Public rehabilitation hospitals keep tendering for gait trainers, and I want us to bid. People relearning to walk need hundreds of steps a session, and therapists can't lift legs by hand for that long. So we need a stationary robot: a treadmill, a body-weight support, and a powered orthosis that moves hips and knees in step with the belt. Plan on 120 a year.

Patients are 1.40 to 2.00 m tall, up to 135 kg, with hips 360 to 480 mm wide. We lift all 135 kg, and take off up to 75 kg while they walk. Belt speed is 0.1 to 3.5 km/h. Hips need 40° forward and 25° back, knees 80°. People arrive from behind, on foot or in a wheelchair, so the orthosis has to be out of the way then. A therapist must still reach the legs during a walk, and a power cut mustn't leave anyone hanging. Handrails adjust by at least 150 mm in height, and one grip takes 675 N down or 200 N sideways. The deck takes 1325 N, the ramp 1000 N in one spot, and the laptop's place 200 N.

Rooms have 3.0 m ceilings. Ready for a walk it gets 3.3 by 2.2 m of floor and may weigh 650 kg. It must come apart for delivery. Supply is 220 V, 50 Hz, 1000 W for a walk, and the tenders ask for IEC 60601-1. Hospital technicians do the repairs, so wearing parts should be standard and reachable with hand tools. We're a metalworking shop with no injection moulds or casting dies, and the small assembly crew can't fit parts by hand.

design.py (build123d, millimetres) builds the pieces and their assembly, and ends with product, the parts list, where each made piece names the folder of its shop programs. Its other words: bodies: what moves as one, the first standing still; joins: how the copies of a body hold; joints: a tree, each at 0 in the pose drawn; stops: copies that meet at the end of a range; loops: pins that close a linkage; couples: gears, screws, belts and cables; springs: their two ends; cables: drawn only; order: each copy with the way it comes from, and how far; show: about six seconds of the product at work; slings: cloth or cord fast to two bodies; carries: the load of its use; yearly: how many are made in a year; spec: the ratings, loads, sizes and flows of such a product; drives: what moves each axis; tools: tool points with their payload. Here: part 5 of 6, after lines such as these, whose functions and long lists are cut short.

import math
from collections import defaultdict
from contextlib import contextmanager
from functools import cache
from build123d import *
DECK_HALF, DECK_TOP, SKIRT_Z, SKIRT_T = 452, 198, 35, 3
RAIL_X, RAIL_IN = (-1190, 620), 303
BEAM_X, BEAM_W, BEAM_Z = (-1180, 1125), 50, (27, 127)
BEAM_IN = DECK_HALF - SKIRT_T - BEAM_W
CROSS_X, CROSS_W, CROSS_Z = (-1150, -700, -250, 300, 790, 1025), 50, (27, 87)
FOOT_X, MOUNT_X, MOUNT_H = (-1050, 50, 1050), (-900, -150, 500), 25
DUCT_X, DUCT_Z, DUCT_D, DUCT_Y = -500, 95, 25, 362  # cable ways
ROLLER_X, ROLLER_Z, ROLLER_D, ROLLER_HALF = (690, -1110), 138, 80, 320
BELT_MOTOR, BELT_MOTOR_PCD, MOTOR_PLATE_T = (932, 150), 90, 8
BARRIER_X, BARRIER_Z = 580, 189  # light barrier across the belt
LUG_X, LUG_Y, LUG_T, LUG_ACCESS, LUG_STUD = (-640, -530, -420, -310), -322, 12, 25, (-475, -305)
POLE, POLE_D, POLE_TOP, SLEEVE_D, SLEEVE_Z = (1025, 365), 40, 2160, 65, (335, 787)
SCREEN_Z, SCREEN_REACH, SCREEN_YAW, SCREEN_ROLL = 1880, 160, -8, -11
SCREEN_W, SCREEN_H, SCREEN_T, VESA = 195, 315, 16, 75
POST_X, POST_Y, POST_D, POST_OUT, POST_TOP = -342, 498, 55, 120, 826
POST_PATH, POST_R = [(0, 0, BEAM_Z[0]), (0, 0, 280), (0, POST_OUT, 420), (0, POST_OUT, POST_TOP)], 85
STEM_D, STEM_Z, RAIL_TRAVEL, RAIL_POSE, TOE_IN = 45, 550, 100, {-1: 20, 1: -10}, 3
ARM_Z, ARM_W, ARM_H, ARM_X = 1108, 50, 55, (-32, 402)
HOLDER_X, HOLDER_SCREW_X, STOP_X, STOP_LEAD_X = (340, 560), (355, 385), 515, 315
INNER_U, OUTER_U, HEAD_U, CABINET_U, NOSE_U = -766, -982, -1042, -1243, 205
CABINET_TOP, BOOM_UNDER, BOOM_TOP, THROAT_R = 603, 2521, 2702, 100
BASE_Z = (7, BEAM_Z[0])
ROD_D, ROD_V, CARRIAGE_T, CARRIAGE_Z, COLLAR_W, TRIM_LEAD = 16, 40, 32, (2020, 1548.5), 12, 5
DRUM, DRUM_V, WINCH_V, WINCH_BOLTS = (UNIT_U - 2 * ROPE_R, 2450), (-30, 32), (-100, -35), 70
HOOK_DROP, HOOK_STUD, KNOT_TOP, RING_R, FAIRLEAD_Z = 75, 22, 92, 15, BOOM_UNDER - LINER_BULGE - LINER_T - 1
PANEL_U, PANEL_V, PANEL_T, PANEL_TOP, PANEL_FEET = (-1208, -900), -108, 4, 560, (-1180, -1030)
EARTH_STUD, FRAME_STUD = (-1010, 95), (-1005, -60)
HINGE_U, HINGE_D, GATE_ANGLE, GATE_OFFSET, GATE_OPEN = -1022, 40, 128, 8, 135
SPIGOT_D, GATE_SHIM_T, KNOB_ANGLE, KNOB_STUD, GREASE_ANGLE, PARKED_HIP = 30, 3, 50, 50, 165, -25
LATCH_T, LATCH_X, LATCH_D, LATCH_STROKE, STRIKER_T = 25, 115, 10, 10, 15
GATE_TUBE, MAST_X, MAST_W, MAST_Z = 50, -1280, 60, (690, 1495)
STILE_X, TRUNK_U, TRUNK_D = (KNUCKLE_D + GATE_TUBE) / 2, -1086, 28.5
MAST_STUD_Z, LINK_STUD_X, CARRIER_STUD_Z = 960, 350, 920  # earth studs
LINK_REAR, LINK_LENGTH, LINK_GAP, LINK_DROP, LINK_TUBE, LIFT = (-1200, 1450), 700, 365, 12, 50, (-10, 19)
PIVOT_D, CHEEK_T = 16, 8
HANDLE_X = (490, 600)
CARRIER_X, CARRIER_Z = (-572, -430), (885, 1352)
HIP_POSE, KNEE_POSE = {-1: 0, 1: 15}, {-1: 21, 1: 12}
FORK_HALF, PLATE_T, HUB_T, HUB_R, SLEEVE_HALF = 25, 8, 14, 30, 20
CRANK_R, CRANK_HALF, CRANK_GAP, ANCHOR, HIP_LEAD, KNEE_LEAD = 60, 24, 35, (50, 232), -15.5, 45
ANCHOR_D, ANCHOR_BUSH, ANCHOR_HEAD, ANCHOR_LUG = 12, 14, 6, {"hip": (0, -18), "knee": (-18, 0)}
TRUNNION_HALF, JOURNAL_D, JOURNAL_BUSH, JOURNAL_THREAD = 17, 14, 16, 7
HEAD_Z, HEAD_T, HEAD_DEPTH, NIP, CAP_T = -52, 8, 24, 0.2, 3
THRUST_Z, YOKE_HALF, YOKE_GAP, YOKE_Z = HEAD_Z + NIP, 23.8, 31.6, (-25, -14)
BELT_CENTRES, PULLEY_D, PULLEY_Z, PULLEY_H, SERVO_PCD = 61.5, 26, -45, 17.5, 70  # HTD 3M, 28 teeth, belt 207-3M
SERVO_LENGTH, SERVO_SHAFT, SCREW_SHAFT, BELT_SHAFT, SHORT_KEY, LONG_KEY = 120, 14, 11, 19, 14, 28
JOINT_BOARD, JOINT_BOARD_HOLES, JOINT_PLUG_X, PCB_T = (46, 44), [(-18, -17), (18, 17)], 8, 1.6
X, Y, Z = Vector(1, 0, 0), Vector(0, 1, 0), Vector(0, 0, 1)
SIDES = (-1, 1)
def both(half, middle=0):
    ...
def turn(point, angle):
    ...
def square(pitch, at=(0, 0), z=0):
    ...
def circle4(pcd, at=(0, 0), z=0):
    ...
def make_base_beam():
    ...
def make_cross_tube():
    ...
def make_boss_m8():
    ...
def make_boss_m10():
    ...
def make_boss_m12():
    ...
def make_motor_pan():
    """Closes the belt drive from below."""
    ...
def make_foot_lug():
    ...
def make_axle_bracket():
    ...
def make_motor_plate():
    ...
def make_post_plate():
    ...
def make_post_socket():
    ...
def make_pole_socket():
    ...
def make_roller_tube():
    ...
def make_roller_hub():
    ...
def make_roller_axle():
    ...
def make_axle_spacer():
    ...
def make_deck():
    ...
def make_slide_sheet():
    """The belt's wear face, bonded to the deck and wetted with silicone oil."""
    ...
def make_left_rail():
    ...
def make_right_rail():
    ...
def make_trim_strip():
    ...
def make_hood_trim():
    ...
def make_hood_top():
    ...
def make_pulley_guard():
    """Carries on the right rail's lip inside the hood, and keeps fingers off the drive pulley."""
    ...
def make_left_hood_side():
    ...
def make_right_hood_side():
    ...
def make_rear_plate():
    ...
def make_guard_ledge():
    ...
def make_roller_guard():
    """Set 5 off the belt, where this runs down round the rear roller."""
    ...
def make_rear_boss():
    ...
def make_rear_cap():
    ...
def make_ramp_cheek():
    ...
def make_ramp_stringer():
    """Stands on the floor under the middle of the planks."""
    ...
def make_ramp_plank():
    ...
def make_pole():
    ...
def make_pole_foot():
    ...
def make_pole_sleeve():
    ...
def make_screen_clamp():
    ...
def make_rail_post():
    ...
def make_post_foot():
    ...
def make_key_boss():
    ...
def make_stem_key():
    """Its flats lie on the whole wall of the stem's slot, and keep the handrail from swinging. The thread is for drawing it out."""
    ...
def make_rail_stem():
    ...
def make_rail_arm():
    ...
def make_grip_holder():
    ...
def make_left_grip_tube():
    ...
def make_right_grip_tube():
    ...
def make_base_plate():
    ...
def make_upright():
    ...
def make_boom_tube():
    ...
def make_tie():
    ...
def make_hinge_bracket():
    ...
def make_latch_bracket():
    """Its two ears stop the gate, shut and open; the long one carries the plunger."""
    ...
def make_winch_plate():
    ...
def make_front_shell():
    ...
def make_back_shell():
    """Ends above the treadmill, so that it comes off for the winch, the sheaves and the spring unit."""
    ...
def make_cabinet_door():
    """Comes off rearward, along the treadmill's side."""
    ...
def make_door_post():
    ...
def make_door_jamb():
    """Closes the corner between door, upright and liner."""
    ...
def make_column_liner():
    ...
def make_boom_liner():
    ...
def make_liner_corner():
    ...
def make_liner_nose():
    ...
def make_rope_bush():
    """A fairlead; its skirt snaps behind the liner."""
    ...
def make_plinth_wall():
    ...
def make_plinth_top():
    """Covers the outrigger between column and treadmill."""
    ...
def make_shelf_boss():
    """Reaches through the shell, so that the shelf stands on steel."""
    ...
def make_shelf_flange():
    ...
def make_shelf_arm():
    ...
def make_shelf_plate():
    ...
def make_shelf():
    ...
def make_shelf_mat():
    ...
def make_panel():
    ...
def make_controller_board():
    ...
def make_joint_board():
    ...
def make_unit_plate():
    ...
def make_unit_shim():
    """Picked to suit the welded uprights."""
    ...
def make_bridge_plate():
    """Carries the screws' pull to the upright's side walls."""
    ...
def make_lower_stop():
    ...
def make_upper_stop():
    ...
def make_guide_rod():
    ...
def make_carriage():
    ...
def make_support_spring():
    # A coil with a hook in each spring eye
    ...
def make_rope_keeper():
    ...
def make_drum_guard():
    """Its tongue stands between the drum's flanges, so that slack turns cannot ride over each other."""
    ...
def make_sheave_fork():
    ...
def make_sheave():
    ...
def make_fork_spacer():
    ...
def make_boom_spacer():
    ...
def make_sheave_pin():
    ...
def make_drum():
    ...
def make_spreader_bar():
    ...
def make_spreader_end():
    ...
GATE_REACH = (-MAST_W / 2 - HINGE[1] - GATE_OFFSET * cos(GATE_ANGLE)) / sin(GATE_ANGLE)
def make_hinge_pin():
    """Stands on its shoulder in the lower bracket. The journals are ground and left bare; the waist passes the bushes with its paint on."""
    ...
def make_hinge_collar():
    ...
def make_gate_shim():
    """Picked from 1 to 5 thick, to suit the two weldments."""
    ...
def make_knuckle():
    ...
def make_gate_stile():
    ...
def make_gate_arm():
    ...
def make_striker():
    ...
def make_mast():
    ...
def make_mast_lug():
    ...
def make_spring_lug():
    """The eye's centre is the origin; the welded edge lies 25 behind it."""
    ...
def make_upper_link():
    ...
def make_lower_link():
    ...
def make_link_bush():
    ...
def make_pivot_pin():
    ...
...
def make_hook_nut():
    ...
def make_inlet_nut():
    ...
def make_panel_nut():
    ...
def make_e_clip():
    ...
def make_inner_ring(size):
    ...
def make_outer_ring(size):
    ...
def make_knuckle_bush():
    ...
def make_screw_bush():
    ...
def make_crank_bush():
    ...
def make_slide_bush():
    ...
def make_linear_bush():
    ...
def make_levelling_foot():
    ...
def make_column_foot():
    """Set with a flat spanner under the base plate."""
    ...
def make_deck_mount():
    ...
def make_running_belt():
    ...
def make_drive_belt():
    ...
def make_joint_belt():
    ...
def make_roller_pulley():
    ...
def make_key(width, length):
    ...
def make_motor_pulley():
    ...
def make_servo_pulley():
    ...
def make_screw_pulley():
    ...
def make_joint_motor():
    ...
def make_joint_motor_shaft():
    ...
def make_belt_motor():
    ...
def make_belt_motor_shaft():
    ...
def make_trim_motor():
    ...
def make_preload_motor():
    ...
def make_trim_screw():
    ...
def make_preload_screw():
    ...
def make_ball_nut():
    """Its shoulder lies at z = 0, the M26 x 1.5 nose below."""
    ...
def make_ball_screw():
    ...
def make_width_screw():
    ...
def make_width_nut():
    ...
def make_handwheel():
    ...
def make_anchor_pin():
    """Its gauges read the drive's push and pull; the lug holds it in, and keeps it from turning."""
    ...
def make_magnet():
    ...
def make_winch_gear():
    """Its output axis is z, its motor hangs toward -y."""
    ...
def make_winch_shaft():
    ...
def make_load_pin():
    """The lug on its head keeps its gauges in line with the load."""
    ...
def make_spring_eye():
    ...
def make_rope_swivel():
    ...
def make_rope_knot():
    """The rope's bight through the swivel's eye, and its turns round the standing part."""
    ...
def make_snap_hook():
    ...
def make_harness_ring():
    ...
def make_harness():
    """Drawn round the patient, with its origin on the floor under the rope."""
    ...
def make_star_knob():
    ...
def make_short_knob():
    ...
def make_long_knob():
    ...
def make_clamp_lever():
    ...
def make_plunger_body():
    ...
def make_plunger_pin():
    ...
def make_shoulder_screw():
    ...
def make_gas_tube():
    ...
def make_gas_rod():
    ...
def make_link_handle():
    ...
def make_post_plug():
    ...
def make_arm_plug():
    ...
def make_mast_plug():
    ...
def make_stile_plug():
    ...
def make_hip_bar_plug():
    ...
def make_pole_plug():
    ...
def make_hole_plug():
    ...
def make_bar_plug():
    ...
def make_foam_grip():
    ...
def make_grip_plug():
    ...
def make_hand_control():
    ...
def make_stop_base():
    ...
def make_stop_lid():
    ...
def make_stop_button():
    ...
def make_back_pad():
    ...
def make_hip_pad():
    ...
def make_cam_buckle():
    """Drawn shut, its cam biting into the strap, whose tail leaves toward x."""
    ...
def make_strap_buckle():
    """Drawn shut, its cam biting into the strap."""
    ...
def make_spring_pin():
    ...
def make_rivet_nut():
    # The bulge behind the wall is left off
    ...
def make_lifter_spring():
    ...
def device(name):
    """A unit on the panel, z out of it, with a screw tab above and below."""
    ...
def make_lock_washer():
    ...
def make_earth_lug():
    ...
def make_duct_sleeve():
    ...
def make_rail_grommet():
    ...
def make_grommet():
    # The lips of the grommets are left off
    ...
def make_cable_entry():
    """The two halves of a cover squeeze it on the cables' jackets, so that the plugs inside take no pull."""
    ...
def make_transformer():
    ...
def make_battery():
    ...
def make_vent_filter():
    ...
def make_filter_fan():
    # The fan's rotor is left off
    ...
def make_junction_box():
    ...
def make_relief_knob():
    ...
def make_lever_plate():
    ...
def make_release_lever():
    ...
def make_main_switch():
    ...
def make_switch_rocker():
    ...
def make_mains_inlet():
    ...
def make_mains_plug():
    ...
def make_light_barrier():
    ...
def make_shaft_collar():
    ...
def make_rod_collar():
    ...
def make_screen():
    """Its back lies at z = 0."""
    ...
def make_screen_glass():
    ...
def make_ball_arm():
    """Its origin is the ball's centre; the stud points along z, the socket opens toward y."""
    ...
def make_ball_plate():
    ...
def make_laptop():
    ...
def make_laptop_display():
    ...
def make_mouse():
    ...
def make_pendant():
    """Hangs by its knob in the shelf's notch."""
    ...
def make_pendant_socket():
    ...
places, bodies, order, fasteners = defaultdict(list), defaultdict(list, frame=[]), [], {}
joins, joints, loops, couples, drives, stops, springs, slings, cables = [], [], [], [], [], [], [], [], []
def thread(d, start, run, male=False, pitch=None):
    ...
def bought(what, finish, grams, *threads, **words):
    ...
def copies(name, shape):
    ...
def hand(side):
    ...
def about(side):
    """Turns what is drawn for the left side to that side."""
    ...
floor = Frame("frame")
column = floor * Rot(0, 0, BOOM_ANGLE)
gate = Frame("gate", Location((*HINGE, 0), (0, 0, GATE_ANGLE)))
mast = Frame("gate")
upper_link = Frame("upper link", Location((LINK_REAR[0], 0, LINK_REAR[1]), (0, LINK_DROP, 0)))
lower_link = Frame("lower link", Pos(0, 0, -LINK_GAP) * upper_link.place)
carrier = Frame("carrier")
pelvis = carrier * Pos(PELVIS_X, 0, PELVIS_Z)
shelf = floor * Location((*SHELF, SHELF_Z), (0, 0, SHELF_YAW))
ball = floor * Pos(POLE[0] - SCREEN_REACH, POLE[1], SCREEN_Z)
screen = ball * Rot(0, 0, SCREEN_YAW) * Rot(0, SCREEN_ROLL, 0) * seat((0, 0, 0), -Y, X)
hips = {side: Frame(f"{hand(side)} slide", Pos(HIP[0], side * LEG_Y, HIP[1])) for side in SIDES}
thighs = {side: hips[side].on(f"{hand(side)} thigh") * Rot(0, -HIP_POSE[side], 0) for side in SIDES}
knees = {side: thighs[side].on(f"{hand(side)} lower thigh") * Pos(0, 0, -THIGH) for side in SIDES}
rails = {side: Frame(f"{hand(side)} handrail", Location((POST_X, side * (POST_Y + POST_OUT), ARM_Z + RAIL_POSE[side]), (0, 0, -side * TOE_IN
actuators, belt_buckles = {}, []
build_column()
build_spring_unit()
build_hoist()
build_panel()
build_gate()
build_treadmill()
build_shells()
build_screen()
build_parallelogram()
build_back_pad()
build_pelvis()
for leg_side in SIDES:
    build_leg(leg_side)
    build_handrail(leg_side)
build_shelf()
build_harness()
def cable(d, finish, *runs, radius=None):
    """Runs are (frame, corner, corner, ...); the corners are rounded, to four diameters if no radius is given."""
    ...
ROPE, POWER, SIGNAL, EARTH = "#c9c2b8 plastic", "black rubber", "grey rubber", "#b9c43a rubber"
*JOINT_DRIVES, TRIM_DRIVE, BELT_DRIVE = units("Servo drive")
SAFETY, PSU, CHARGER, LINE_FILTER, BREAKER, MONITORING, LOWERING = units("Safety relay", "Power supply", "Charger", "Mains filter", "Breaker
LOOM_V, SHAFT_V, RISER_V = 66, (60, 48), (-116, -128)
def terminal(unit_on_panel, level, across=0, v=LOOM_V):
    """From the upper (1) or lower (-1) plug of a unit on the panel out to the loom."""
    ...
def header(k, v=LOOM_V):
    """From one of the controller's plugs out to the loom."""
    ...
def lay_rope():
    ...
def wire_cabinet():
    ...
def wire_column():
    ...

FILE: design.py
def wire_treadmill():
    level, inside = sum(CROSS_Z) / 2, 30 - BEAM_IN

    def duct(start, k):
        """From the cabinet under the plinth into the base frame."""
        dv, dz = turn((7, 0), 60 * k)
        return (column, *start, (-965, 50, 215), (-900, dv, 180), (-850, dv, DUCT_Z + dz), (INNER_U + 20, 12 + dv, DUCT_Z + dz)), \
               (floor, (DUCT_X - dv, -DECK_HALF - 25, DUCT_Z + dz), (DUCT_X - dv, inside, DUCT_Z + dz))

    def lane(side, end, dy=0):
        return (DUCT_X + 130, side * DUCT_Y + dy, level), (end, side * DUCT_Y + dy, level)

    across = [(DUCT_X, y, 70) for y in both(320)]
    cable(8, POWER, *duct(terminal(BELT_DRIVE, -1), 0), (floor, *lane(-1, 860, -4), (880, -230, level), (BELT_MOTOR[0], 10, 70), (BELT_MOTOR[0], 10, BELT_MOTOR[1]), (BELT_MOTOR[0], MOTOR_PLATE_T - ROLLER_HALF + 235, BELT_MOTOR[1])))
    lug = [(FRAME_STUD[0] + du, FRAME_STUD[1], BASE_Z[1] + 2.9) for du in (15, 55)]
    cable(3, EARTH, (column, *lug, (-900, -30, 60), (-850, 0, DUCT_Z), (INNER_U + 20, 12, DUCT_Z)), (floor, *[(DUCT_X, y, DUCT_Z) for y in (-DECK_HALF - 25, inside)],
          *[(LUG_STUD[0], LUG_STUD[1] - dy, BEAM_Z[0] + LUG_T + 2.9) for dy in (45, 15)]))
    hole = SCREEN_Z - 70
    cable(5, POWER, *duct(header(6), 1), (floor, *across, *lane(1, 880, -4), (930, POLE[1], CROSS_Z[1] + 70), (POLE[0] + 6, POLE[1], CROSS_Z[1] + 70), (POLE[0] + 6, POLE[1], hole), (POLE[0] - 60, POLE[1], hole)),
          (screen, (20, -90, 8), (20, -90, 43)))
    for side in SIDES:
        way_over = across * (side > 0)
        cable(3, SIGNAL, *duct(header(7), 3 + side),
              (floor, *way_over, *lane(side, 560, 5), (637, side * 382, level), (637, side * 382, BARRIER_Z), (BARRIER_X, side * 382, BARRIER_Z), (BARRIER_X, side * (RAIL_IN + 27), BARRIER_Z)))
        post, rail = floor * Pos(POST_X, side * POST_Y, 0) * about(side), rails[side]
        slack = [(*turn((13, 0), 90 * k), STEM_Z - ARM_Z + 20 + 22 * k) for k in range(14)]
        cable(4, SIGNAL, *duct(terminal(SAFETY, -1, 3 * side), 4 + side), (floor, *way_over, (POST_X, side * 340, DUCT_Z)), (post, (0, 0, DUCT_Z), *POST_PATH[1:3], (0, POST_OUT, STEM_Z - RAIL_TRAVEL - 15)),
              (rail, *slack, (0, 0, -60), (0, 0, 0), (STOP_LEAD_X - 3, 0, 0), (STOP_LEAD_X + 1, 0, 46), (STOP_X - 70, 0, 33.5), (STOP_X - 12, 0, 33.5)))


def wire_orthosis():
    earth = [(EARTH_STUD[0], PANEL_V + 2.9, EARTH_STUD[1] - dz) for dz in (15, 40)] + [(-1005, -75, 55), (-1005, -15, 150), (-1005, LOOM_V, 230)]
    leads = [(7, POWER, terminal(drive, -1)) for drive in JOINT_DRIVES] + [(4, POWER, header(8)), (3, EARTH, earth)]
    mouth, bend = CABINET_TOP - 15, 3 * TRUNK_D
    for k, (d, finish, start) in enumerate(leads):
        dv, du = turn((7.5, 0), 60 * k)
        (u, _, z), v = start[-1], 70 + 2 * k
        cable(d, finish, (column, *start[:-1], (u, v, z), (TRUNK_U + du, v, 500), (TRUNK_U + du, v, 556), (TRUNK_U + du, dv, 556), (TRUNK_U + du, dv, mouth)))
    cable(TRUNK_D, POWER, (column, (TRUNK_U, 0, mouth)), (column.on("gate"), (TRUNK_U, 0, mouth + bend)), (gate, (330, 40, mouth + bend), (GATE_REACH - 160, GATE_OFFSET, 650)),
          (mast, (MAST_X - 25, 75, 630), (MAST_X, 65, 900)), (lower_link, (110, 55, -20), (470, 45, 0)), (carrier, (-600, 60, 815), (CARRIER_X[1] + 24, 0, 815), (CARRIER_X[1] + 24, 0, 960)), radius=bend)
    web, under = CARRIER_X[1] + 2.9, -LINK_TUBE / 2 - 2.9
    stud, link_stud = [(web, 0, CARRIER_STUD_Z - dz) for dz in (15, 50)], [(LINK_STUD_X + dx, 0, under) for dx in (15, 45)]
    cable(3, EARTH, (carrier, *stud, (web + 4, -28, stud[1][2]), (web + 8, -20, 960)))
    cable(3, EARTH, (carrier, *stud, (-560, 0, stud[1][2] - 15)), (lower_link, (560, 0, under - 15), *link_stud[::-1]))
    cable(3, EARTH, (lower_link, *link_stud, (link_stud[1][0], 0, under - 28), (150, 0, under - 20)),
          (mast, (LINK_REAR[0], 20, MAST_STUD_Z - 30), *[(MAST_X + dx, MAST_W / 2 + 2.9, MAST_STUD_Z) for dx in (50, 15)]))
    for side in SIDES:
        hip, knee = hips[side], knees[side]
        hip_drive, knee_drive = actuators[f"{hand(side)} hip"], actuators[f"{hand(side)} knee"]
        board_y, bus, cell = side * (FORK_HALF + HUB_T + 6 + PCB_T + 2), -side * JOINT_PLUG_X, side * JOINT_PLUG_X

        def feed(dx, z):
            """From the junction box, in a loop that lets the hips open, up into the hip cover."""
            return (carrier, (CARRIER_X[1] + 20, side * 27, z), (CARRIER_X[1] + 20, side * 95, z), (-385, side * 100, 800)), (hip, (-210 + dx, -side * 30, -235), (-210 + dx, 0, -175), (-210 + dx, 0, -110))

        def arch(dz):
            """Out of the hip cover and into the thigh cover, with slack for swing and length."""
            return (hip, (47, 0, 20 + dz)), (thighs[side], (150 + dz, 0, dz + 2)), (knee, (76 + dz, 0, 237))

        plug = (BELT_CENTRES, 35, HEAD_Z - HEAD_T + 25 - SERVO_LENGTH)
        cable(7, SIGNAL, *feed(0, 975), (hip_drive, (BELT_CENTRES + 42, 37, -55), (BELT_CENTRES, 36, -95), plug))
        cable(7, SIGNAL, *feed(8, 990), (hip, (-120, -side * 44, -32), (38, -side * 46, -8)), *arch(-3), (knee_drive, (BELT_CENTRES - 20, 37, -28), plug))
        cable(4, SIGNAL, *feed(-7, 1005), (hip, (-140, side * 44, -10), (-60, board_y, bus), (-JOINT_BOARD[1] / 2, board_y, bus)))
        cable(4, SIGNAL, (hip, (JOINT_BOARD[1] / 2, board_y, 0), (38, board_y - side * 3, 4)), *arch(3), (knee, (70, side * 42, 190), (80, side * 44, 70), (bus, board_y, 38), (bus, board_y, JOINT_BOARD[1] / 2)))
        pin_y = side * (FORK_HALF + PLATE_T + ANCHOR_HEAD / 2)
        cable(3, SIGNAL, (hip, (-ANCHOR[1], pin_y, ANCHOR[0] - 9), (-ANCHOR[1], pin_y, 15), (-195, side * 44, 10), (-60, board_y, cell), (-JOINT_BOARD[1] / 2, board_y, cell)))
        cable(3, SIGNAL, (knee, (ANCHOR[0], pin_y, ANCHOR[1] - 9), (ANCHOR[0], pin_y, 195), (88, side * 44, 160), (92, side * 44, 62), (cell, board_y, 42), (cell, board_y, JOINT_BOARD[1] / 2)))


lay_rope()
wire_cabinet()
wire_column()
wire_treadmill()
wire_orthosis()

def made(material, finish, *names, **words):
    return {name: {"folder": name.lower().replace(" ", "_"), "material": material, "finish": finish, **words} for name in names}


WHITE, BLACK, SILVER, STEEL, BRONZE = "white paint", "black plastic", "aluminium", "stainless steel", "bronze"
NOSE_THREAD = thread(26, (0, 0, 0), -Z * 12, True, 1.5)
BUSH_THREAD = thread(16, (0, 0, 0), -Z * 24, True, 1)
BALL_SCREW, WIDTH_SET = "ball screw 16 x 5 with nut, keyway and end stop washer", "lead screw Tr16 x 4, right and left hand, with bronze nuts"
JOINT_SERVO, BELT_SERVO = "AC servo motor 220 V 400 W 1.27 N m, 3000 rpm, 5000 at most, 60 flange, 17-bit encoder", "AC servo motor 220 V 750 W with encoder and planetary gearbox 5:1"
WINCH, TRIM = "DC gear motor 24 V 300 W with encoder, power-off brake, self-locking worm gearbox 100:1 and geared limit switch", "ball screw servo 220 V 200 W, 16 x 5, with thrust bearings, encoder and nut"
PRELOAD, GAS = "lead screw gear motor 24 V 120 W, Tr16 x 4, with encoder and nut", "friction gas spring 28/14, 1500 N, stroke 120, 415 between its eyes when out"
PLUNGER = "spring-loaded indexing plunger M20 x 1.5, hardened pin 10, stroke 10, with rest position"
HARNESS = "body weight support harness, size M, 135 kg, with four rings and snap hooks on M6 studs"
STOP_BOX, MONITOR, LAPTOP = "emergency stop button in box, two channels, 24 V", "monitor 14 inch 24 V 15 W with wireless video receiver", "laptop computer 15 inch"

pieces = {
    **made("mild steel S235", "dark grey paint", "Base beam", "Cross tube", "Foot lug", "Axle bracket", "Motor plate", "Pole socket", "Boss M8", "Boss M12", "Rear boss", "Roller guard"),
    **made("steel DC01", "dark grey paint", "Motor pan"),
    **made("mild steel S235", WHITE, "Post plate", "Post socket", "Base plate", "Upright", "Boom tube", "Tie", "Hinge bracket", "Latch bracket", "Striker", "Winch plate", "Hinge collar", "Knuckle",
           "Gate stile", "Gate arm", "Mast", "Mast lug", "Spring lug", "Upper link", "Lower link", "Carrier cheek", "Carrier web", "Carrier cap", "Back post",
           "Rail post", "Rail arm", "Shelf flange", "Shelf arm", "Shelf boss", "Shelf plate", "Rear plate", "Guard ledge", "Boss M10", "Key boss", "Door post", "Drum guard", "Rope keeper"),
    **made("mild steel S235", "zinc steel", "Roller tube", "Roller hub", "Axle spacer", "Fork spacer", "Boom spacer", "Bearing cap", "Bridge plate"),
    **made("steel DC01", WHITE, "Column liner", "Boom liner", "Plinth top", "Plinth wall", "Door jamb"),
    **made("steel DC01", "#d5d8d4 paint", "Pelvis cover"),
    **made("galvanised steel DX51D", "zinc steel", "Panel"),
    **made("hardened shaft steel", "steel", "Guide rod", "Pelvis rod"),
    **made("steel C45", WHITE, "Hinge pin"),
    **made("steel C45", "zinc steel", "Sheave pin", "Pivot pin", "Roller axle", "Drum", "Stem key"),
    **made("steel C45", "blackened steel", "Trunnion",
           threads=[thread(26, (0, 0, 22), -Z * 13, pitch=1.5), *[thread(10, (0, side * TRUNNION_HALF, 0), Y * -side * JOURNAL_THREAD, pitch=1) for side in SIDES]]),

    **made("alloy steel 42CrMo4", "blackened steel", "Trunnion pin", threads=[thread(10, (0, 0, -1.5), -Z * (JOURNAL_THREAD - 1.5), True, 1)]),
    **made("spring steel", "blackened steel", "Support spring"),
    **made("stainless steel 304", STEEL, "Pole", "Rail stem", "Spreader bar", "Spreader end", "Back bar", "Hip bar", "Joint shaft", "Unit shim", "Gate shim"),
    **made("alloy steel 42CrMo4", "zinc steel", "Left grip tube", "Right grip tube", "Thigh rod", "Shank rod"),
    **made("stainless steel 304", "black paint", "Back plate", "Pad plate"),
    **made("phosphor bronze", BRONZE, "Link bush"),
    **made("aluminium 6063-T6", WHITE, "Left rail", "Right rail"),
    **made("aluminium 6063-T6", SILVER, "Trim strip", "Hood trim", "Ramp plank", "Hip arm", "Thigh sleeve", "Shank sleeve", "Thigh tube", "Shank tube", "Pole sleeve",
           "Lower stop", "Upper stop"),
    **made("aluminium 5052-H32", WHITE, "Hood top", "Pulley guard", "Left hood side", "Right hood side", "Ramp cheek", "Ramp stringer"),
    **made("aluminium 5052-H32", SILVER, "Lifter bar"),
    **made("aluminium 5052-H32", "black paint", "Thigh bow", "Shank bow", "Ankle bow"),
    **made("aluminium 6061-T6", "black paint", "Cuff holder"),
    **made("aluminium 6061-T6", SILVER, "Pole foot", "Post foot", "Screen clamp", "Grip holder", "Unit plate", "Sheave fork", "Cross clamp", "Pelvis plate", "Pelvis end",
           "Pelvis slide", "Hip crank", "Knee crank", "Hip plate a", "Hip plate b", "Knee plate a", "Knee plate b", "Drive head", "Yoke", "Cuff clamp", "Nut stop", "Sheave"),
    **made("aluminium 6061-T6", SILVER, "Carriage", threads=[thread(26, (0, 0, 0), Z * CARRIAGE_T, pitch=1.5)]),
    **made("ABS", "white plastic", "Front shell", "Back shell", "Cabinet door", "Hip cover a", "Hip cover b",
           "Right outer cover", "Left outer cover", "Right inner cover", "Left inner cover"),
    **made("ABS", "#f08a1c plastic", "Rear cap"),
    **made("PETG", "white plastic", "Liner corner", "Liner nose"),
    **made("acetal (POM)", BLACK, "Rope bush"),
    **made("plywood", "dark grey paint", "Deck"),
    **made("plywood", WHITE, "Shelf"),
    **made("phenolic laminate", BLACK, "Slide sheet"),
    **made("rubber", "black rubber", "Shelf mat"),
    **made("fabric", "black fabric", "Thigh band", "Shank band", "Ankle band", "Thigh strap", "Shank strap", "Ankle strap", "Pelvis belt",
           "Lifter hanger", "Lifter strap", "Lifter tie", "Toe band", "Toe lap", "Heel band"),
    **made("FR4", "green", "Joint board", "Controller board"),
    **fasteners,
    # The deep-groove bearings have C3 clearance, since their outer rings are pressed in.
    **{f"{ring} ring {size}": {"bought": f"BEARING {size}"} for ring in ("Inner", "Outer") for size in (6004, 6205)},
    **{f"{ring} ring 7201": bought("angular contact ball bearing 7201, 12 x 32 x 10", "steel", grams) for ring, grams in (("Inner", 12), ("Outer", 24))},
    "Lock nut": {"bought": "ISO4035 M12x1"},
    "Panel nut": {"bought": "ISO4035 M16x1"},
    "E clip": {"bought": "DIN6799 12"},
    "Foot nut": {"bought": "ISO4035 M12"},
    "Inlet nut": {"bought": "ISO4032 M3"},
    "Hook nut": {"bought": "ISO4032 M6"},
    "Magnet": {"bought": "MAGNET 6x3"},
    "Column foot": bought("low levelling foot, hexagon 36, M12 x 20 with locking patch", "zinc steel", 70, thread(12, (0, 0, 6), Z * 20, True)),
    "Shoulder screw": bought("shoulder screw ISO 7379 10 x 12, M8", "blackened steel", 20, thread(8, (0, 0, 0), -Z * CHEEK_T, True)),
    "Knuckle bush": bought("flanged bronze bush 40 x 44 x 25", BRONZE, 60),
    "Screw bush": bought("flanged bronze bush 12 x 14 x 13", BRONZE, 5),
    "Crank bush": bought("bronze bush 14 x 16 x 6", BRONZE, 3),
    "Slide bush": bought("bronze bush 20 x 24 x 50", BRONZE, 60),
    "Shaft collar": bought("shaft collar DIN 705 A 16", "zinc steel", 38, thread(6, (0, 14, COLLAR_W / 2), -Y * 6)),
    "Rod collar": bought("shaft collar DIN 705 A 20", "zinc steel", 52, thread(6, (0, 16, 7), -Y * 6)),
    "Linear bush": bought("linear ball bush KH1630, 16 x 24 x 30", "steel", 28),
    "Levelling foot": bought("levelling foot 60, M12", "blackened steel", 170, thread(12, (0, 0, 19), Z * 41, True)),
    "Deck mount": bought("rubber mount 30 x 25, M8 stud and M8 socket", "black rubber", 45, thread(8, (0, 0, 0), -Z * 12, True), thread(8, (0, 0, MOUNT_H), -Z * 12)),
    "Running belt": bought("endless treadmill belt 600 x 2, PVC on polyester", "#2e2f33 rubber", 5500, material="rubber"),
    "Drive belt": bought("toothed belt HTD 752-8M-20", "black rubber", 90, material="rubber"),
    "Joint belt": bought("toothed belt HTD 207-3M-9", "black rubber", 5, material="rubber"),
    "Roller pulley": bought("toothed pulley HTD 44-8M-20", SILVER, 450),
    "Motor pulley": bought("toothed pulley HTD 22-8M-20, bore 19 with keyway", "zinc steel", 480, thread(6, (0, 21, 6), -Y * 11.5)),
    **{f"{name} pulley": bought(f"toothed pulley HTD 28-3M-9, bore {d} with keyway", "zinc steel", grams, thread(3, (0, 12, 3), -Y * (12 - d / 2)))
       for name, d, grams in (("Servo", SERVO_SHAFT, 45), ("Screw", SCREW_SHAFT, 53))},
    "Joint motor": bought(JOINT_SERVO, "black paint", 1250),
    "Joint motor shaft": bought(JOINT_SERVO, "steel", 83),
    "Belt motor": bought(BELT_SERVO, "black paint", 5100, *[thread(6, p, -Z * 16) for p in circle4(BELT_MOTOR_PCD)]),
    "Belt motor shaft": bought(BELT_SERVO, "steel", 190),
    "Winch gear": bought(WINCH, "grey paint", 5000, *[thread(8, p, Z * 16) for p in square(WINCH_BOLTS, z=WINCH_V[0])]),
    "Winch shaft": bought(WINCH, "steel", 480),
    **{f"{name} motor": bought(what, "black paint", 1700, *[thread(5, p, -Z * 14) for p in circle4(SERVO_PCD)]) for name, what in (("Trim", TRIM), ("Preload", PRELOAD))},
    "Trim screw": bought(TRIM, "steel", 380),
    "Preload screw": bought(PRELOAD, "steel", 700),
    "Trim nut": bought(TRIM, "steel", 200, NOSE_THREAD),
    "Preload nut": bought(PRELOAD, BRONZE, 230, NOSE_THREAD),
    "Ball screw": bought(BALL_SCREW, "steel", 330, thread(12, (0, 0, THRUST_Z), Z * (PULLEY_Z - THRUST_Z), True, 1)),
    "Ball nut": bought(BALL_SCREW, "steel", 200, NOSE_THREAD),
    "Width screw": bought(WIDTH_SET, "steel", 750),
    "Width nut": bought(WIDTH_SET, BRONZE, 85),
    "Handwheel": bought("handwheel 100 with handle, bore 12", BLACK, 140, thread(5, (0, 14, 10), -Y * 8)),
    "Anchor pin": bought("strain gauge load pin 12 x 66, 5 kN, with keeper lug", STEEL, 72),
    "Load pin": bought("strain gauge load pin 20 x 220, 3 kN", STEEL, 560),
    "Spring eye": bought("eye bolt DIN 580 M8", "zinc steel", 50, thread(8, (0, 0, 0), -Z * 13, True)),
    "Rope swivel": bought("swivel eye with M10 stud, breaking load 15 kN", STEEL, 110, thread(10, (0, 0, 0), -Z * 22, True)),
    "Rope knot": bought("polyester rope 8, 15 kN: its knotted end", ROPE, 14, material="fabric"),
    "Snap hook": bought(HARNESS, STEEL, 45, thread(6, (0, 0, 0), -Z * HOOK_STUD, True)),
    "Harness": bought(HARNESS, "black fabric", 1600, material="fabric"),
    "Harness ring": bought(HARNESS, STEEL, 14),
    "Star knob": bought("three-lobe knob M10 x 50 with brass tip", BLACK, 80, thread(10, (0, 0, 0), Z * KNOB_STUD, True)),
    "Short knob": bought("wing knob M6 x 20", BLACK, 12, thread(6, (0, 0, 0), Z * 20, True)),
    "Long knob": bought("wing knob M6 x 43", BLACK, 17, thread(6, (0, 0, 0), Z * 43, True)),
    "Clamp lever": bought("clamping lever 100, M10 x 15 with brass tip", BLACK, 80, thread(10, (0, 0, 0), Z * 15, True)),
    "Plunger body": bought(PLUNGER, "blackened steel", 55, thread(20, (0, 0, 0), Z * LATCH_T, True, 1.5)),
    "Plunger pin": bought(PLUNGER, BLACK, 45),
    "Gas tube": bought(GAS, "black paint", 420),
    "Gas rod": bought(GAS, "chrome", 260),
    "Link handle": bought("bow handle 110, M5", "chrome", 90, *[thread(5, (x, 0, 0), Z * 12) for x in both((HANDLE_X[1] - HANDLE_X[0]) / 2)]),
    **{f"{name} plug": bought(f"ribbed tube plug {size}", "white plastic", 15, material="LDPE") for name, size in (("Post", "40 x 40"), ("Arm", "55 x 50"), ("Mast", "80 x 60"), ("Stile", "50 x 50"))},
    "Hip bar plug": bought("ribbed tube plug 25 x 25", BLACK, 6, material="LDPE"),
    "Pole plug": bought("ribbed tube plug 40", "chrome", 15, material="LDPE"),
    "Grip plug": bought("ribbed grip plug 25", BLACK, 10, material="LDPE"),
    "Foam grip": bought("foam grip 38 x 25", "#2b2b2e rubber", 40, material="foam"),
    "Hand control": bought("wireless two-button hand control with clamp", "#a9c8e6 plastic", 70),
    "Stop base": bought(STOP_BOX, BLACK, 70),
    "Stop lid": bought(STOP_BOX, "yellow plastic", 90),
    "Stop button": bought(STOP_BOX, "red plastic", 60),
    "Back pad": bought("upholstered foam pad 200 x 250", "black rubber", 300, material="foam"),
    "Hip pad": bought("upholstered foam pad 130 x 125", "black rubber", 90, material="foam"),
    "Cam buckle": bought("screw-on cam buckle, a spring clamp for 60 webbing", "dark grey plastic", 16),
    "Strap buckle": bought("sew-on cam buckle, a spring clamp for 25 webbing", "grey plastic", 8),
    "Spring pin": bought("slotted spring pin ISO 8752 3 x 18", STEEL, 0.6),
    "Rivet nut": bought("blind rivet nut M5, countersunk head, knurled", "zinc steel", 1.5, thread(5, (0, 0, 0), -Z * 9)),
    "Lifter spring": bought("foot lifter spring 18 x 41 in its sleeve, crimp end and M4 socket", STEEL, 40, thread(4, (0, 0, 0), Z * 8)),
    "Servo drive": bought("servo drive 220 V, 200 to 750 W, with CAN, braking resistor and safe torque off", "dark grey plastic", 900),
    "DC drive": bought("DC motor drive 24 V 20 A, 40 A peak, with CAN, brake output and safe torque off", "dark grey plastic", 350),
    "Earth lug": bought("ring terminal M4 for the protective earth", "zinc steel", 1),
    "Lock washer": bought("serrated lock washer DIN 6798 A 4.3", "zinc steel", 0.2),
    "Duct sleeve": bought("flanged cable sleeve 25 x 50", "black rubber", 5, material="rubber"),
    "Grommet": bought("cable grommet 16 x 6", "black rubber", 1, material="rubber"),
    "Cable entry": bought("slit cable entry grommet with strain relief, 26 x 14", "grey rubber", 3, material="rubber"),
    "Rail grommet": bought("cable grommet 25 x 3", "black rubber", 1, material="rubber"),
    "Bar plug": bought("ribbed tube plug 35", BLACK, 8, material="LDPE"),
    "Hole plug": bought("flat hole plug 25", "white plastic", 3, material="LDPE"),
    "Power supply": bought("power supply 220 V to 24 V 600 W", SILVER, 1400),
    "Charger": bought("float charger 220 V to 27.3 V 0.5 A, with battery fault contact", "grey plastic", 200),
    "Battery": bought("sealed lead battery pack 24 V 5 Ah in its holder, with fuse 20 A", BLACK, 3600),
    "Lowering relay": bought("power relay 24 V 30 A, three changeover contacts", "grey plastic", 120),
    "Breaker": bought("circuit breaker 250 V, two poles, C 10 A", "white plastic", 200),
    "Insulation monitor": bought("insulation monitor 220 V for medical IT supplies, with alarm contact", "grey plastic", 160),
    "Filter fan": bought("filter fan 24 V 7 W, 100 m3/h, snap-in for cut-out 125", "white plastic", 450, material="ABS"),
    "Vent filter": bought("louvred vent with dust filter, snap-in for cut-out 125", "white plastic", 110, material="ABS"),
    "Safety relay": bought("safety relay 24 V, two channels", "yellow plastic", 200),
    "Contactor": bought("contactor 32 A, four poles and mirror contact, coil 24 V", "grey plastic", 300),
    "Mains filter": bought("mains filter 250 V 16 A with line choke and inrush limiter", SILVER, 700),
    "Transformer": bought("toroidal isolating transformer 220 V 2000 VA, potted centre, with thermal cut-out", BLACK, 14500),
    "Junction box": bought("junction box with keyed sockets", "white plastic", 150),
    "Relief knob": bought("rotary encoder with knob, M16 bush", BLACK, 45, BUSH_THREAD),
    "Lever plate": bought("lever switch 24 V with spring return, M16 bush", "#e6dcd6 plastic", 40, BUSH_THREAD),
    "Release lever": bought("lever switch 24 V with spring return, M16 bush", "red plastic", 8),
    "Main switch": bought("two-pole mains switch 250 V 16 A, M16 bush", BLACK, 20, BUSH_THREAD),
    "Switch rocker": bought("two-pole mains switch 250 V 16 A, M16 bush", "green plastic", 3),
    "Mains inlet": bought("latching mains inlet 250 V 16 A for a 24 mm hole, with fuse T 12.5 A", "#c8c49a plastic", 40),
    "Mains plug": bought("latching mains plug 250 V 16 A with earth and cord grip", BLACK, 35),
    "Light barrier": bought("through-beam photoelectric sensor M5 24 V", STEEL, 4, thread(5, (0, 0, 0), Z * 27, True, 0.5)),
    "Screen": bought(MONITOR, BLACK, 900, *[thread(4, p, Z * 8) for p in square(VESA)]),
    "Screen glass": bought(MONITOR, "#7d869a plastic", 150),
    "Ball arm": bought("ball head monitor arm, VESA 75, M10 stud", "grey paint", 220, thread(10, (0, 0, SCREEN_REACH - 44), Z * 12, True)),
    "Ball plate": bought("ball head monitor arm, VESA 75, M10 stud", "grey paint", 110),
    "Laptop": bought(LAPTOP, "#4b4850 plastic", 1700),
    "Laptop display": bought(LAPTOP, "#c5d0de plastic", 100),
    "Mouse": bought("wireless mouse", BLACK, 80),
    "Pendant": bought("hoist pendant 24 V, three buttons", "white plastic", 160),
    "Pendant socket": bought("socket box 24 V for pendant and laptop, with 19 V 65 W converter and CAN to USB adapter", BLACK, 45),
}


def stride(right, left, belt_turns, **more):
    """One phase of the gait: (hip, knee) of each leg from the upright stance."""
    legs = {f"{hand(side)} {joint}": angle - pose[side] for side, angles in zip(SIDES, (right, left)) for joint, pose, angle in zip(("hip", "knee"), (HIP_POSE, KNEE_POSE), angles)}
    return {"move": {**legs, "belt": -360 * belt_turns, **more}, "seconds": 0.6, "steady": True}


STRIKE, STANCE, PUSH, SWING = (25, 5), (4, 10), (-15, 30), (16, 60)
GAIT = [(PUSH, STRIKE), (SWING, STANCE), (STRIKE, PUSH), (STANCE, SWING)] * 2

if __name__ == "__main__":
    assembly = Compound(children=[
        *copies("Base plate", make_base_plate()),  # Base plate
        *copies("Upright", make_upright()),  # Upright
        *copies("Boom tube", make_boom_tube()),  # Boom tube
        *copies("Tie", make_tie()),  # Tie
        *copies("Hinge bracket", make_hinge_bracket()),  # Hinge bracket
        *copies("Latch bracket", make_latch_bracket()),  # Latch bracket
        *copies("Hinge collar", make_hinge_collar()),  # Hinge collar
        *copies("Winch plate", make_winch_plate()),  # Winch plate
        *copies("Post socket", make_post_socket()),  # Post socket
        *copies("Grommet", make_grommet()),  # Grommet
        *copies("Shelf boss", make_shelf_boss()),  # Shelf boss
        *copies("Door post", make_door_post()),  # Door post
        *copies("Door jamb", make_door_jamb()),  # Door jamb
        *copies("Drum guard", make_drum_guard()),  # Drum guard
        *copies("Rope keeper", make_rope_keeper()),  # Rope keeper
        *copies("Column foot", make_column_foot()),  # Column foot
        *copies("Unit plate", make_unit_plate()),  # Unit plate
        *copies("Guide rod", make_guide_rod()),  # Guide rod
        *copies("Preload motor", make_preload_motor()),  # Preload motor
        *copies("Preload screw", make_preload_screw()),  # Preload screw
        *copies("Preload nut", make_ball_nut()),  # Preload nut
        *copies("Cap screw M5x30", make_screw("Cap", 5, 30)),  # Cap screw M5x30
        *copies("Shaft collar", make_shaft_collar()),  # Shaft collar
        *copies("Set screw M6x8", make_screw("Set", 6, 8)),  # Set screw M6x8
        *copies("Carriage", make_carriage()),  # Carriage
        *copies("Linear bush", make_linear_bush()),  # Linear bush
        *copies("Spring eye", make_spring_eye()),  # Spring eye
        *copies("Trim motor", make_trim_motor()),  # Trim motor
        *copies("Trim screw", make_trim_screw()),  # Trim screw
        *copies("Trim nut", make_ball_nut()),  # Trim nut
        *copies("Lower stop", make_lower_stop()),  # Lower stop
        *copies("Sheave fork", make_sheave_fork()),  # Sheave fork
        *copies("Cap screw M6x25", make_screw("Cap", 6, 25)),  # Cap screw M6x25
        *copies("Sheave", make_sheave()),  # Sheave
        *copies("Outer ring 6004", make_outer_ring(6004)),  # Outer ring 6004
        *copies("Inner ring 6004", make_inner_ring(6004)),  # Inner ring 6004
        *copies("Fork spacer", make_fork_spacer()),  # Fork spacer
        *copies("Dowel 20x45", make_dowel(20, 45)),  # Dowel 20x45
        *copies("Dowel 6x45", make_dowel(6, 45)),  # Dowel 6x45
        *copies("Upper stop", make_upper_stop()),  # Upper stop
        *copies("Set screw M6x10", make_screw("Set", 6, 10)),  # Set screw M6x10
        *copies("Support spring", make_support_spring()),  # Support spring
        *copies("Unit shim", make_unit_shim()),  # Unit shim
        *copies("Bridge plate", make_bridge_plate()),  # Bridge plate
        *copies("Cap screw M8x70", make_screw("Cap", 8, 70)),  # Cap screw M8x70
        *copies("Winch gear", make_winch_gear()),  # Winch gear
        *copies("Winch shaft", make_winch_shaft()),  # Winch shaft
        *copies("Drum", make_drum()),  # Drum
        *copies("Set screw M8x20", make_screw("Set", 8, 20)),  # Set screw M8x20
        *copies("Cap screw M8x25", make_screw("Cap", 8, 25)),  # Cap screw M8x25
        *copies("Boom spacer", make_boom_spacer()),  # Boom spacer
        *copies("Sheave pin", make_sheave_pin()),  # Sheave pin
        *copies("E clip", make_e_clip()),  # E clip
        *copies("Load pin", make_load_pin()),  # Load pin
        *copies("Cap screw M5x10", make_screw("Cap", 5, 10)),  # Cap screw M5x10
        *copies("Lock washer", make_lock_washer()),  # Lock washer
        *copies("Earth lug", make_earth_lug()),  # Earth lug
        *copies("Cap screw M4x8", make_screw("Cap", 4, 8)),  # Cap screw M4x8
        *copies("Transformer", make_transformer()),  # Transformer
        *copies("Cap screw M8x120", make_screw("Cap", 8, 120)),  # Cap screw M8x120
        *copies("Battery", make_battery()),  # Battery
        *copies("Cap screw M4x10", make_screw("Cap", 4, 10)),  # Cap screw M4x10
        *copies("Panel", make_panel()),  # Panel
        *copies("Servo drive", device("Servo drive")),  # Servo drive
        *copies("DC drive", device("DC drive")),  # DC drive
        *copies("Contactor", device("Contactor")),  # Contactor
        *copies("Safety relay", device("Safety relay")),  # Safety relay
        *copies("Power supply", device("Power supply")),  # Power supply
        *copies("Charger", device("Charger")),  # Charger
        *copies("Mains filter", device("Mains filter")),  # Mains filter
        *copies("Breaker", device("Breaker")),  # Breaker
        *copies("Insulation monitor", device("Insulation monitor")),  # Insulation monitor
        *copies("Lowering relay", device("Lowering relay")),  # Lowering relay
        *copies("Standoff M3x6", make_standoff(3, 6)),  # Standoff M3x6
        *copies("Controller board", make_controller_board()),  # Controller board
        *copies("Button screw M3x6", make_screw("Button", 3, 6)),  # Button screw M3x6
        *copies("Cap screw M6x16", make_screw("Cap", 6, 16)),  # Cap screw M6x16
        *copies("Gate shim", make_gate_shim()),  # Gate shim
        *copies("Gate stile", make_gate_stile()),  # Gate stile
        *copies("Knuckle", make_knuckle()),  # Knuckle
        *copies("Gate arm", make_gate_arm()),  # Gate arm
        *copies("Striker", make_striker()),  # Striker
        *copies("Mast", make_mast()),  # Mast
        *copies("Mast lug", make_mast_lug()),  # Mast lug
        *copies("Spring lug", make_spring_lug()),  # Spring lug
        *copies("Knuckle bush", make_knuckle_bush()),  # Knuckle bush
        *copies("Button screw M5x8", make_screw("Button", 5, 8)),  # Button screw M5x8
        *copies("Mast plug", make_mast_plug()),  # Mast plug
        *copies("Stile plug", make_stile_plug()),  # Stile plug
        *copies("Hinge pin", make_hinge_pin()),  # Hinge pin
        *copies("Cap screw M8x40", make_screw("Cap", 8, 40)),  # Cap screw M8x40
        *copies("Set screw M8x12", make_screw("Set", 8, 12)),  # Set screw M8x12
        *copies("Plunger pin", make_plunger_pin()),  # Plunger pin
        *copies("Plunger body", make_plunger_body()),  # Plunger body
        *copies("Star knob", make_star_knob()),  # Star knob
        *copies("Base beam", make_base_beam()),  # Base beam
        *copies("Cross tube", make_cross_tube()),  # Cross tube
        *copies("Foot lug", make_foot_lug()),  # Foot lug
        *copies("Axle bracket", make_axle_bracket()),  # Axle bracket
        *copies("Motor plate", make_motor_plate()),  # Motor plate
        *copies("Pole socket", make_pole_socket()),  # Pole socket
        *copies("Post plate", make_post_plate()),  # Post plate
        *copies("Motor pan", make_motor_pan()),  # Motor pan
        *copies("Rear boss", make_rear_boss()),  # Rear boss
        *copies("Boss M8", make_boss_m8()),  # Boss M8
        *copies("Boss M12", make_boss_m12()),  # Boss M12
        *copies("Duct sleeve", make_duct_sleeve()),  # Duct sleeve
        *copies("Foot nut", make_foot_nut()),  # Foot nut
        *copies("Levelling foot", make_levelling_foot()),  # Levelling foot
        *copies("Roller tube", make_roller_tube()),  # Roller tube
        *copies("Roller hub", make_roller_hub()),  # Roller hub
        *copies("Outer ring 6205", make_outer_ring(6205)),  # Outer ring 6205
        *copies("Inner ring 6205", make_inner_ring(6205)),  # Inner ring 6205
        *copies("Roller pulley", make_roller_pulley()),  # Roller pulley
        *copies("Cap screw M5x20", make_screw("Cap", 5, 20)),  # Cap screw M5x20
        *copies("Roller axle", make_roller_axle()),  # Roller axle
        *copies("Axle spacer", make_axle_spacer()),  # Axle spacer
        *copies("Cap screw M8x60", make_screw("Cap", 8, 60)),  # Cap screw M8x60
        *copies("Belt motor", make_belt_motor()),  # Belt motor
        *copies("Belt motor shaft", make_belt_motor_shaft()),  # Belt motor shaft
        *copies("Cap screw M6x20", make_screw("Cap", 6, 20)),  # Cap screw M6x20
        *copies("Key 6x28", make_key(6, 28)),  # Key 6x28
        *copies("Motor pulley", make_motor_pulley()),  # Motor pulley
        *copies("Drive belt", make_drive_belt()),  # Drive belt
        *copies("Deck mount", make_deck_mount()),  # Deck mount
        *copies("Deck", make_deck()),  # Deck
        *copies("Slide sheet", make_slide_sheet()),  # Slide sheet
        *copies("Sunk screw M8x35", make_screw("Sunk", 8, 35)),  # Sunk screw M8x35
        *copies("Running belt", make_running_belt()),  # Running belt
        *copies("Right rail", make_right_rail()),  # Right rail
        *copies("Light barrier", make_light_barrier()),  # Light barrier
        *copies("Rail grommet", make_rail_grommet()),  # Rail grommet
        *copies("Rear cap", make_rear_cap()),  # Rear cap
        *copies("Left rail", make_left_rail()),  # Left rail
        *copies("Cap screw M16x30", make_screw("Cap", 16, 30)),  # Cap screw M16x30
        *copies("Hole plug", make_hole_plug()),  # Hole plug
        *copies("Hood top", make_hood_top()),  # Hood top
        *copies("Pulley guard", make_pulley_guard()),  # Pulley guard
        *copies("Right hood side", make_right_hood_side()),  # Right hood side
        *copies("Left hood side", make_left_hood_side()),  # Left hood side
        *copies("Trim strip", make_trim_strip()),  # Trim strip
        *copies("Hood trim", make_hood_trim()),  # Hood trim
        *copies("Sunk screw M5x20", make_screw("Sunk", 5, 20)),  # Sunk screw M5x20
        *copies("Rear plate", make_rear_plate()),  # Rear plate
        *copies("Guard ledge", make_guard_ledge()),  # Guard ledge
        *copies("Button screw M8x16", make_screw("Button", 8, 16)),  # Button screw M8x16
        *copies("Roller guard", make_roller_guard()),  # Roller guard
        *copies("Ramp cheek", make_ramp_cheek()),  # Ramp cheek
        *copies("Ramp stringer", make_ramp_stringer()),  # Ramp stringer
        *copies("Ramp plank", make_ramp_plank()),  # Ramp plank
        *copies("Standoff M5x31", make_standoff(5, 31)),  # Standoff M5x31
        *copies("Standoff M5x19", make_standoff(5, 19)),  # Standoff M5x19
        *copies("Standoff M5x90", make_standoff(5, 90)),  # Standoff M5x90
        *copies("Back shell", make_back_shell()),  # Back shell
        *copies("Cabinet door", make_cabinet_door()),  # Cabinet door
        *copies("Filter fan", make_filter_fan()),  # Filter fan
        *copies("Vent filter", make_vent_filter()),  # Vent filter
        *copies("Front shell", make_front_shell()),  # Front shell
        *copies("Relief knob", make_relief_knob()),  # Relief knob
        *copies("Panel nut", make_panel_nut()),  # Panel nut
        *copies("Lever plate", make_lever_plate()),  # Lever plate
        *copies("Release lever", make_release_lever()),  # Release lever
        *copies("Main switch", make_main_switch()),  # Main switch
        *copies("Switch rocker", make_switch_rocker()),  # Switch rocker
        *copies("Mains inlet", make_mains_inlet()),  # Mains inlet
        *copies("Button screw M3x10", make_screw("Button", 3, 10)),  # Button screw M3x10
        *copies("Inlet nut", make_inlet_nut()),  # Inlet nut
        *copies("Mains plug", make_mains_plug()),  # Mains plug
        *copies("Sunk screw M5x16", make_screw("Sunk", 5, 16)),  # Sunk screw M5x16
        *copies("Boom liner", make_boom_liner()),  # Boom liner
        *copies("Liner corner", make_liner_corner()),  # Liner corner
        *copies("Liner nose", make_liner_nose()),  # Liner nose
        *copies("Rope bush", make_rope_bush()),  # Rope bush
        *copies("Button screw M5x10", make_screw("Button", 5, 10)),  # Button screw M5x10
        *copies("Standoff M5x169", make_standoff(5, 169)),  # Standoff M5x169
        *copies("Plinth top", make_plinth_top()),  # Plinth top
        *copies("Plinth wall", make_plinth_wall()),  # Plinth wall
        *copies("Standoff M5x75", make_standoff(5, 75)),  # Standoff M5x75
        *copies("Column liner", make_column_liner()),  # Column liner
        *copies("Pole", make_pole()),  # Pole
        *copies("Set screw M5x5", make_screw("Set", 5, 5)),  # Set screw M5x5
        *copies("Pole foot", make_pole_foot()),  # Pole foot
        *copies("Pole sleeve", make_pole_sleeve()),  # Pole sleeve
        *copies("Screen clamp", make_screen_clamp()),  # Screen clamp
        *copies("Ball arm", make_ball_arm()),  # Ball arm
        *copies("Ball plate", make_ball_plate()),  # Ball plate
        *copies("Screen", make_screen()),  # Screen
        *copies("Screen glass", make_screen_glass()),  # Screen glass
        *copies("Button screw M4x8", make_screw("Button", 4, 8)),  # Button screw M4x8
        *copies("Short knob", make_short_knob()),  # Short knob
        *copies("Pole plug", make_pole_plug()),  # Pole plug
        *copies("Lower link", make_lower_link()),  # Lower link
        *copies("Link bush", make_link_bush()),  # Link bush
        *copies("Pivot pin", make_pivot_pin()),  # Pivot pin
        *copies("Upper link", make_upper_link()),  # Upper link
        *copies("Link handle", make_link_handle()),  # Link handle
        *copies("Cap screw M5x12", make_screw("Cap", 5, 12)),  # Cap screw M5x12
        *copies("Dowel 10x75", make_dowel(10, 75)),  # Dowel 10x75
        *copies("Carrier web", make_carrier_web()),  # Carrier web
        *copies("Carrier cheek", make_carrier_cheek()),  # Carrier cheek
        *copies("Carrier cap", make_carrier_cap()),  # Carrier cap
        *copies("Back post", make_back_post()),  # Back post
        *copies("Junction box", make_junction_box()),  # Junction box
        *copies("Gas tube", make_gas_tube()),  # Gas tube
        *copies("Gas rod", make_gas_rod()),  # Gas rod
        *copies("Shoulder screw", make_shoulder_screw()),  # Shoulder screw
        *copies("Cross clamp", make_cross_clamp()),  # Cross clamp
        *copies("Post plug", make_post_plug()),  # Post plug
        *copies("Back bar", make_back_bar()),  # Back bar
        *copies("Back plate", make_back_plate()),  # Back plate
        *copies("Bar plug", make_bar_plug()),  # Bar plug
        *copies("Back pad", make_back_pad()),  # Back pad
        *copies("Width screw", make_width_screw()),  # Width screw
        *copies("Width nut", make_width_nut()),  # Width nut
        *copies("Pelvis slide", make_pelvis_slide()),  # Pelvis slide
        *copies("Slide bush", make_slide_bush()),  # Slide bush
        *copies("Rod collar", make_rod_collar()),  # Rod collar
        *copies("Pelvis rod", make_pelvis_rod()),  # Pelvis rod
        *copies("Pelvis end", make_pelvis_end()),  # Pelvis end
        *copies("Screw bush", make_screw_bush()),  # Screw bush
        *copies("Pelvis plate", make_pelvis_plate()),  # Pelvis plate
        *copies("Handwheel", make_handwheel()),  # Handwheel
        *copies("Set screw M5x8", make_screw("Set", 5, 8)),  # Set screw M5x8
        *copies("Pelvis cover", make_pelvis_cover()),  # Pelvis cover
        *copies("Dowel 8x20", make_dowel(8, 20)),  # Dowel 8x20
        *copies("Hip bar", make_hip_bar()),  # Hip bar
        *copies("Pad plate", make_pad_plate()),  # Pad plate
        *copies("Hip bar plug", make_hip_bar_plug()),  # Hip bar plug
        *copies("Hip pad", make_hip_pad()),  # Hip pad
        *copies("Cam buckle", make_cam_buckle()),  # Cam buckle
        *copies("Sunk screw M5x8", make_screw("Sunk", 5, 8)),  # Sunk screw M5x8
        *copies("Dowel 6x36", make_dowel(6, 36)),  # Dowel 6x36
        *copies("Hip arm", make_hip_arm()),  # Hip arm
        *copies("Hip plate b", make_hip_plate_b()),  # Hip plate b
        *copies("Cap screw M5x16", make_screw("Cap", 5, 16)),  # Cap screw M5x16
        *copies("Hip crank", make_hip_crank()),  # Hip crank
        *copies("Crank bush", make_crank_bush()),  # Crank bush
        *copies("Joint shaft", make_joint_shaft()),  # Joint shaft
        *copies("Dowel 6x40", make_dowel(6, 40)),  # Dowel 6x40
        *copies("Magnet", make_magnet()),  # Magnet
        *copies("Drive head", make_drive_head()),  # Drive head
        *copies("Outer ring 7201", make_outer_ring(7201)),  # Outer ring 7201
        *copies("Inner ring 7201", make_inner_ring(7201)),  # Inner ring 7201
        *copies("Nut stop", make_nut_stop()),  # Nut stop
        *copies("Ball screw", make_ball_screw()),  # Ball screw
        *copies("Ball nut", make_ball_nut()),  # Ball nut
        *copies("Trunnion", make_trunnion()),  # Trunnion
        *copies("Lock nut", make_lock_nut()),  # Lock nut
        *copies("Bearing cap", make_bearing_cap()),  # Bearing cap
        *copies("Joint motor", make_joint_motor()),  # Joint motor
        *copies("Joint motor shaft", make_joint_motor_shaft()),  # Joint motor shaft
        *copies("Cap screw M4x16", make_screw("Cap", 4, 16)),  # Cap screw M4x16
        *copies("Key 5x14", make_key(5, 14)),  # Key 5x14
        *copies("Key 4x14", make_key(4, 14)),  # Key 4x14
        *copies("Servo pulley", make_servo_pulley()),  # Servo pulley
        *copies("Set screw M3x5", make_screw("Set", 3, 5)),  # Set screw M3x5
        *copies("Screw pulley", make_screw_pulley()),  # Screw pulley
        *copies("Joint belt", make_joint_belt()),  # Joint belt
        *copies("Yoke", make_yoke()),  # Yoke
        *copies("Cap screw M4x45", make_screw("Cap", 4, 45)),  # Cap screw M4x45
        *copies("Trunnion pin", make_trunnion_pin()),  # Trunnion pin
        *copies("Hip plate a", make_hip_plate_a()),  # Hip plate a
        *copies("Anchor pin", make_anchor_pin()),  # Anchor pin
        *copies("Joint board", make_joint_board()),  # Joint board
        *copies("Thigh tube", make_thigh_tube()),  # Thigh tube
        *copies("Button screw M5x25", make_screw("Button", 5, 25)),  # Button screw M5x25
        *copies("Standoff M4x18", make_standoff(4, 18)),  # Standoff M4x18
        *copies("Hip cover a", make_hip_cover_a()),  # Hip cover a
        *copies("Button screw M4x10", make_screw("Button", 4, 10)),  # Button screw M4x10
        *copies("Cable entry", make_cable_entry()),  # Cable entry
        *copies("Hip cover b", make_hip_cover_b()),  # Hip cover b
        *copies("Thigh sleeve", make_thigh_sleeve()),  # Thigh sleeve
        *copies("Knee plate b", make_knee_plate_b()),  # Knee plate b

        *copies("Knee crank", make_knee_crank()),  # Knee crank
        *copies("Knee plate a", make_knee_plate_a()),  # Knee plate a
        *copies("Cuff clamp", make_cuff_clamp()),  # Cuff clamp
        *copies("Cap screw M5x8", make_screw("Cap", 5, 8)),  # Cap screw M5x8
        *copies("Shank tube", make_shank_tube()),  # Shank tube
        *copies("Standoff M4x12", make_standoff(4, 12)),  # Standoff M4x12
        *copies("Right inner cover", make_right_inner_cover()),  # Right inner cover
        *copies("Thigh rod", make_thigh_rod()),  # Thigh rod
        *copies("Set screw M6x6", make_screw("Set", 6, 6)),  # Set screw M6x6
        *copies("Cuff holder", make_cuff_holder()),  # Cuff holder
        *copies("Thigh bow", make_thigh_bow()),  # Thigh bow
        *copies("Thigh band", make_thigh_band()),  # Thigh band
        *copies("Thigh strap", make_thigh_strap()),  # Thigh strap
        *copies("Spring pin", make_spring_pin()),  # Spring pin
        *copies("Standoff M4x20", make_standoff(4, 20)),  # Standoff M4x20
        *copies("Right outer cover", make_right_outer_cover()),  # Right outer cover
        *copies("Long knob", make_long_knob()),  # Long knob
        *copies("Rivet nut", make_rivet_nut()),  # Rivet nut
        *copies("Lifter bar", make_lifter_bar()),  # Lifter bar
        *copies("Button screw M5x16", make_screw("Button", 5, 16)),  # Button screw M5x16
        *copies("Shank sleeve", make_shank_sleeve()),  # Shank sleeve
        *copies("Cap screw M5x25", make_screw("Cap", 5, 25)),  # Cap screw M5x25
        *copies("Shank rod", make_shank_rod()),  # Shank rod
        *copies("Shank bow", make_shank_bow()),  # Shank bow
        *copies("Shank band", make_shank_band()),  # Shank band
        *copies("Shank strap", make_shank_strap()),  # Shank strap
        *copies("Ankle bow", make_ankle_bow()),  # Ankle bow
        *copies("Ankle band", make_ankle_band()),  # Ankle band
        *copies("Ankle strap", make_ankle_strap()),  # Ankle strap
        *copies("Lifter hanger", make_lifter_hanger()),  # Lifter hanger
        *copies("Strap buckle", make_strap_buckle()),  # Strap buckle
        *copies("Lifter strap", make_lifter_strap()),  # Lifter strap
        *copies("Lifter spring", make_lifter_spring()),  # Lifter spring
        *copies("Lifter tie", make_lifter_tie()),  # Lifter tie
        *copies("Toe lap", make_toe_lap()),  # Toe lap
        *copies("Toe band", make_toe_band()),  # Toe band
        *copies("Button screw M4x12", make_screw("Button", 4, 12)),  # Button screw M4x12
        *copies("Heel band", make_heel_band()),  # Heel band
        *copies("Post foot", make_post_foot()),  # Post foot
        *copies("Rail post", make_rail_post()),  # Rail post
        *copies("Boss M10", make_boss_m10()),  # Boss M10
        *copies("Key boss", make_key_boss()),  # Key boss
        *copies("Set screw M8x16", make_screw("Set", 8, 16)),  # Set screw M8x16
        *copies("Rail arm", make_rail_arm()),  # Rail arm
        *copies("Rail stem", make_rail_stem()),  # Rail stem
        *copies("Arm plug", make_arm_plug()),  # Arm plug
        *copies("Grip holder", make_grip_holder()),  # Grip holder
        *copies("Right grip tube", make_right_grip_tube()),  # Right grip tube
        *copies("Dowel 10x40", make_dowel(10, 40)),  # Dowel 10x40
        *copies("Set screw M8x10", make_screw("Set", 8, 10)),  # Set screw M8x10
        *copies("Foam grip", make_foam_grip()),  # Foam grip
        *copies("Grip plug", make_grip_plug()),  # Grip plug
        *copies("Stop base", make_stop_base()),  # Stop base
        *copies("Stop lid", make_stop_lid()),  # Stop lid
        *copies("Stop button", make_stop_button()),  # Stop button
        *copies("Stem key", make_stem_key()),  # Stem key
        *copies("Clamp lever", make_clamp_lever()),  # Clamp lever
        *copies("Left inner cover", make_left_inner_cover()),  # Left inner cover
        *copies("Left outer cover", make_left_outer_cover()),  # Left outer cover
        *copies("Left grip tube", make_left_grip_tube()),  # Left grip tube
        *copies("Hand control", make_hand_control()),  # Hand control
        *copies("Shelf flange", make_shelf_flange()),  # Shelf flange
        *copies("Shelf arm", make_shelf_arm()),  # Shelf arm
        *copies("Shelf plate", make_shelf_plate()),  # Shelf plate
        *copies("Shelf", make_shelf()),  # Shelf
        *copies("Shelf mat", make_shelf_mat()),  # Shelf mat
        *copies("Laptop", make_laptop()),  # Laptop
        *copies("Laptop display", make_laptop_display()),  # Laptop display
        *copies("Mouse", make_mouse()),  # Mouse
        *copies("Pendant socket", make_pendant_socket()),  # Pendant socket
        *copies("Pendant", make_pendant()),  # Pendant
        *copies("Spreader bar", make_spreader_bar()),  # Spreader bar
        *copies("Spreader end", make_spreader_end()),  # Spreader end
        *copies("Rope swivel", make_rope_swivel()),  # Rope swivel
        *copies("Rope knot", make_rope_knot()),  # Rope knot
        *copies("Snap hook", make_snap_hook()),  # Snap hook
        *copies("Harness ring", make_harness_ring()),  # Harness ring
        *copies("Harness", make_harness()),  # Harness
        *copies("Hook nut", make_hook_nut()),  # Hook nut
        *copies("Pelvis belt", make_pelvis_belt()),  # Pelvis belt
    ])

product = {
    "name": "Gait training robot",
    "yearly": 120,
    "pieces": pieces,
    "bodies": dict(bodies),
    "joins": joins,
    "joints": joints,
    "stops": stops,
    "loops": loops,
    "couples": couples,
    "springs": springs,
    "slings": slings,
    "drives": drives,
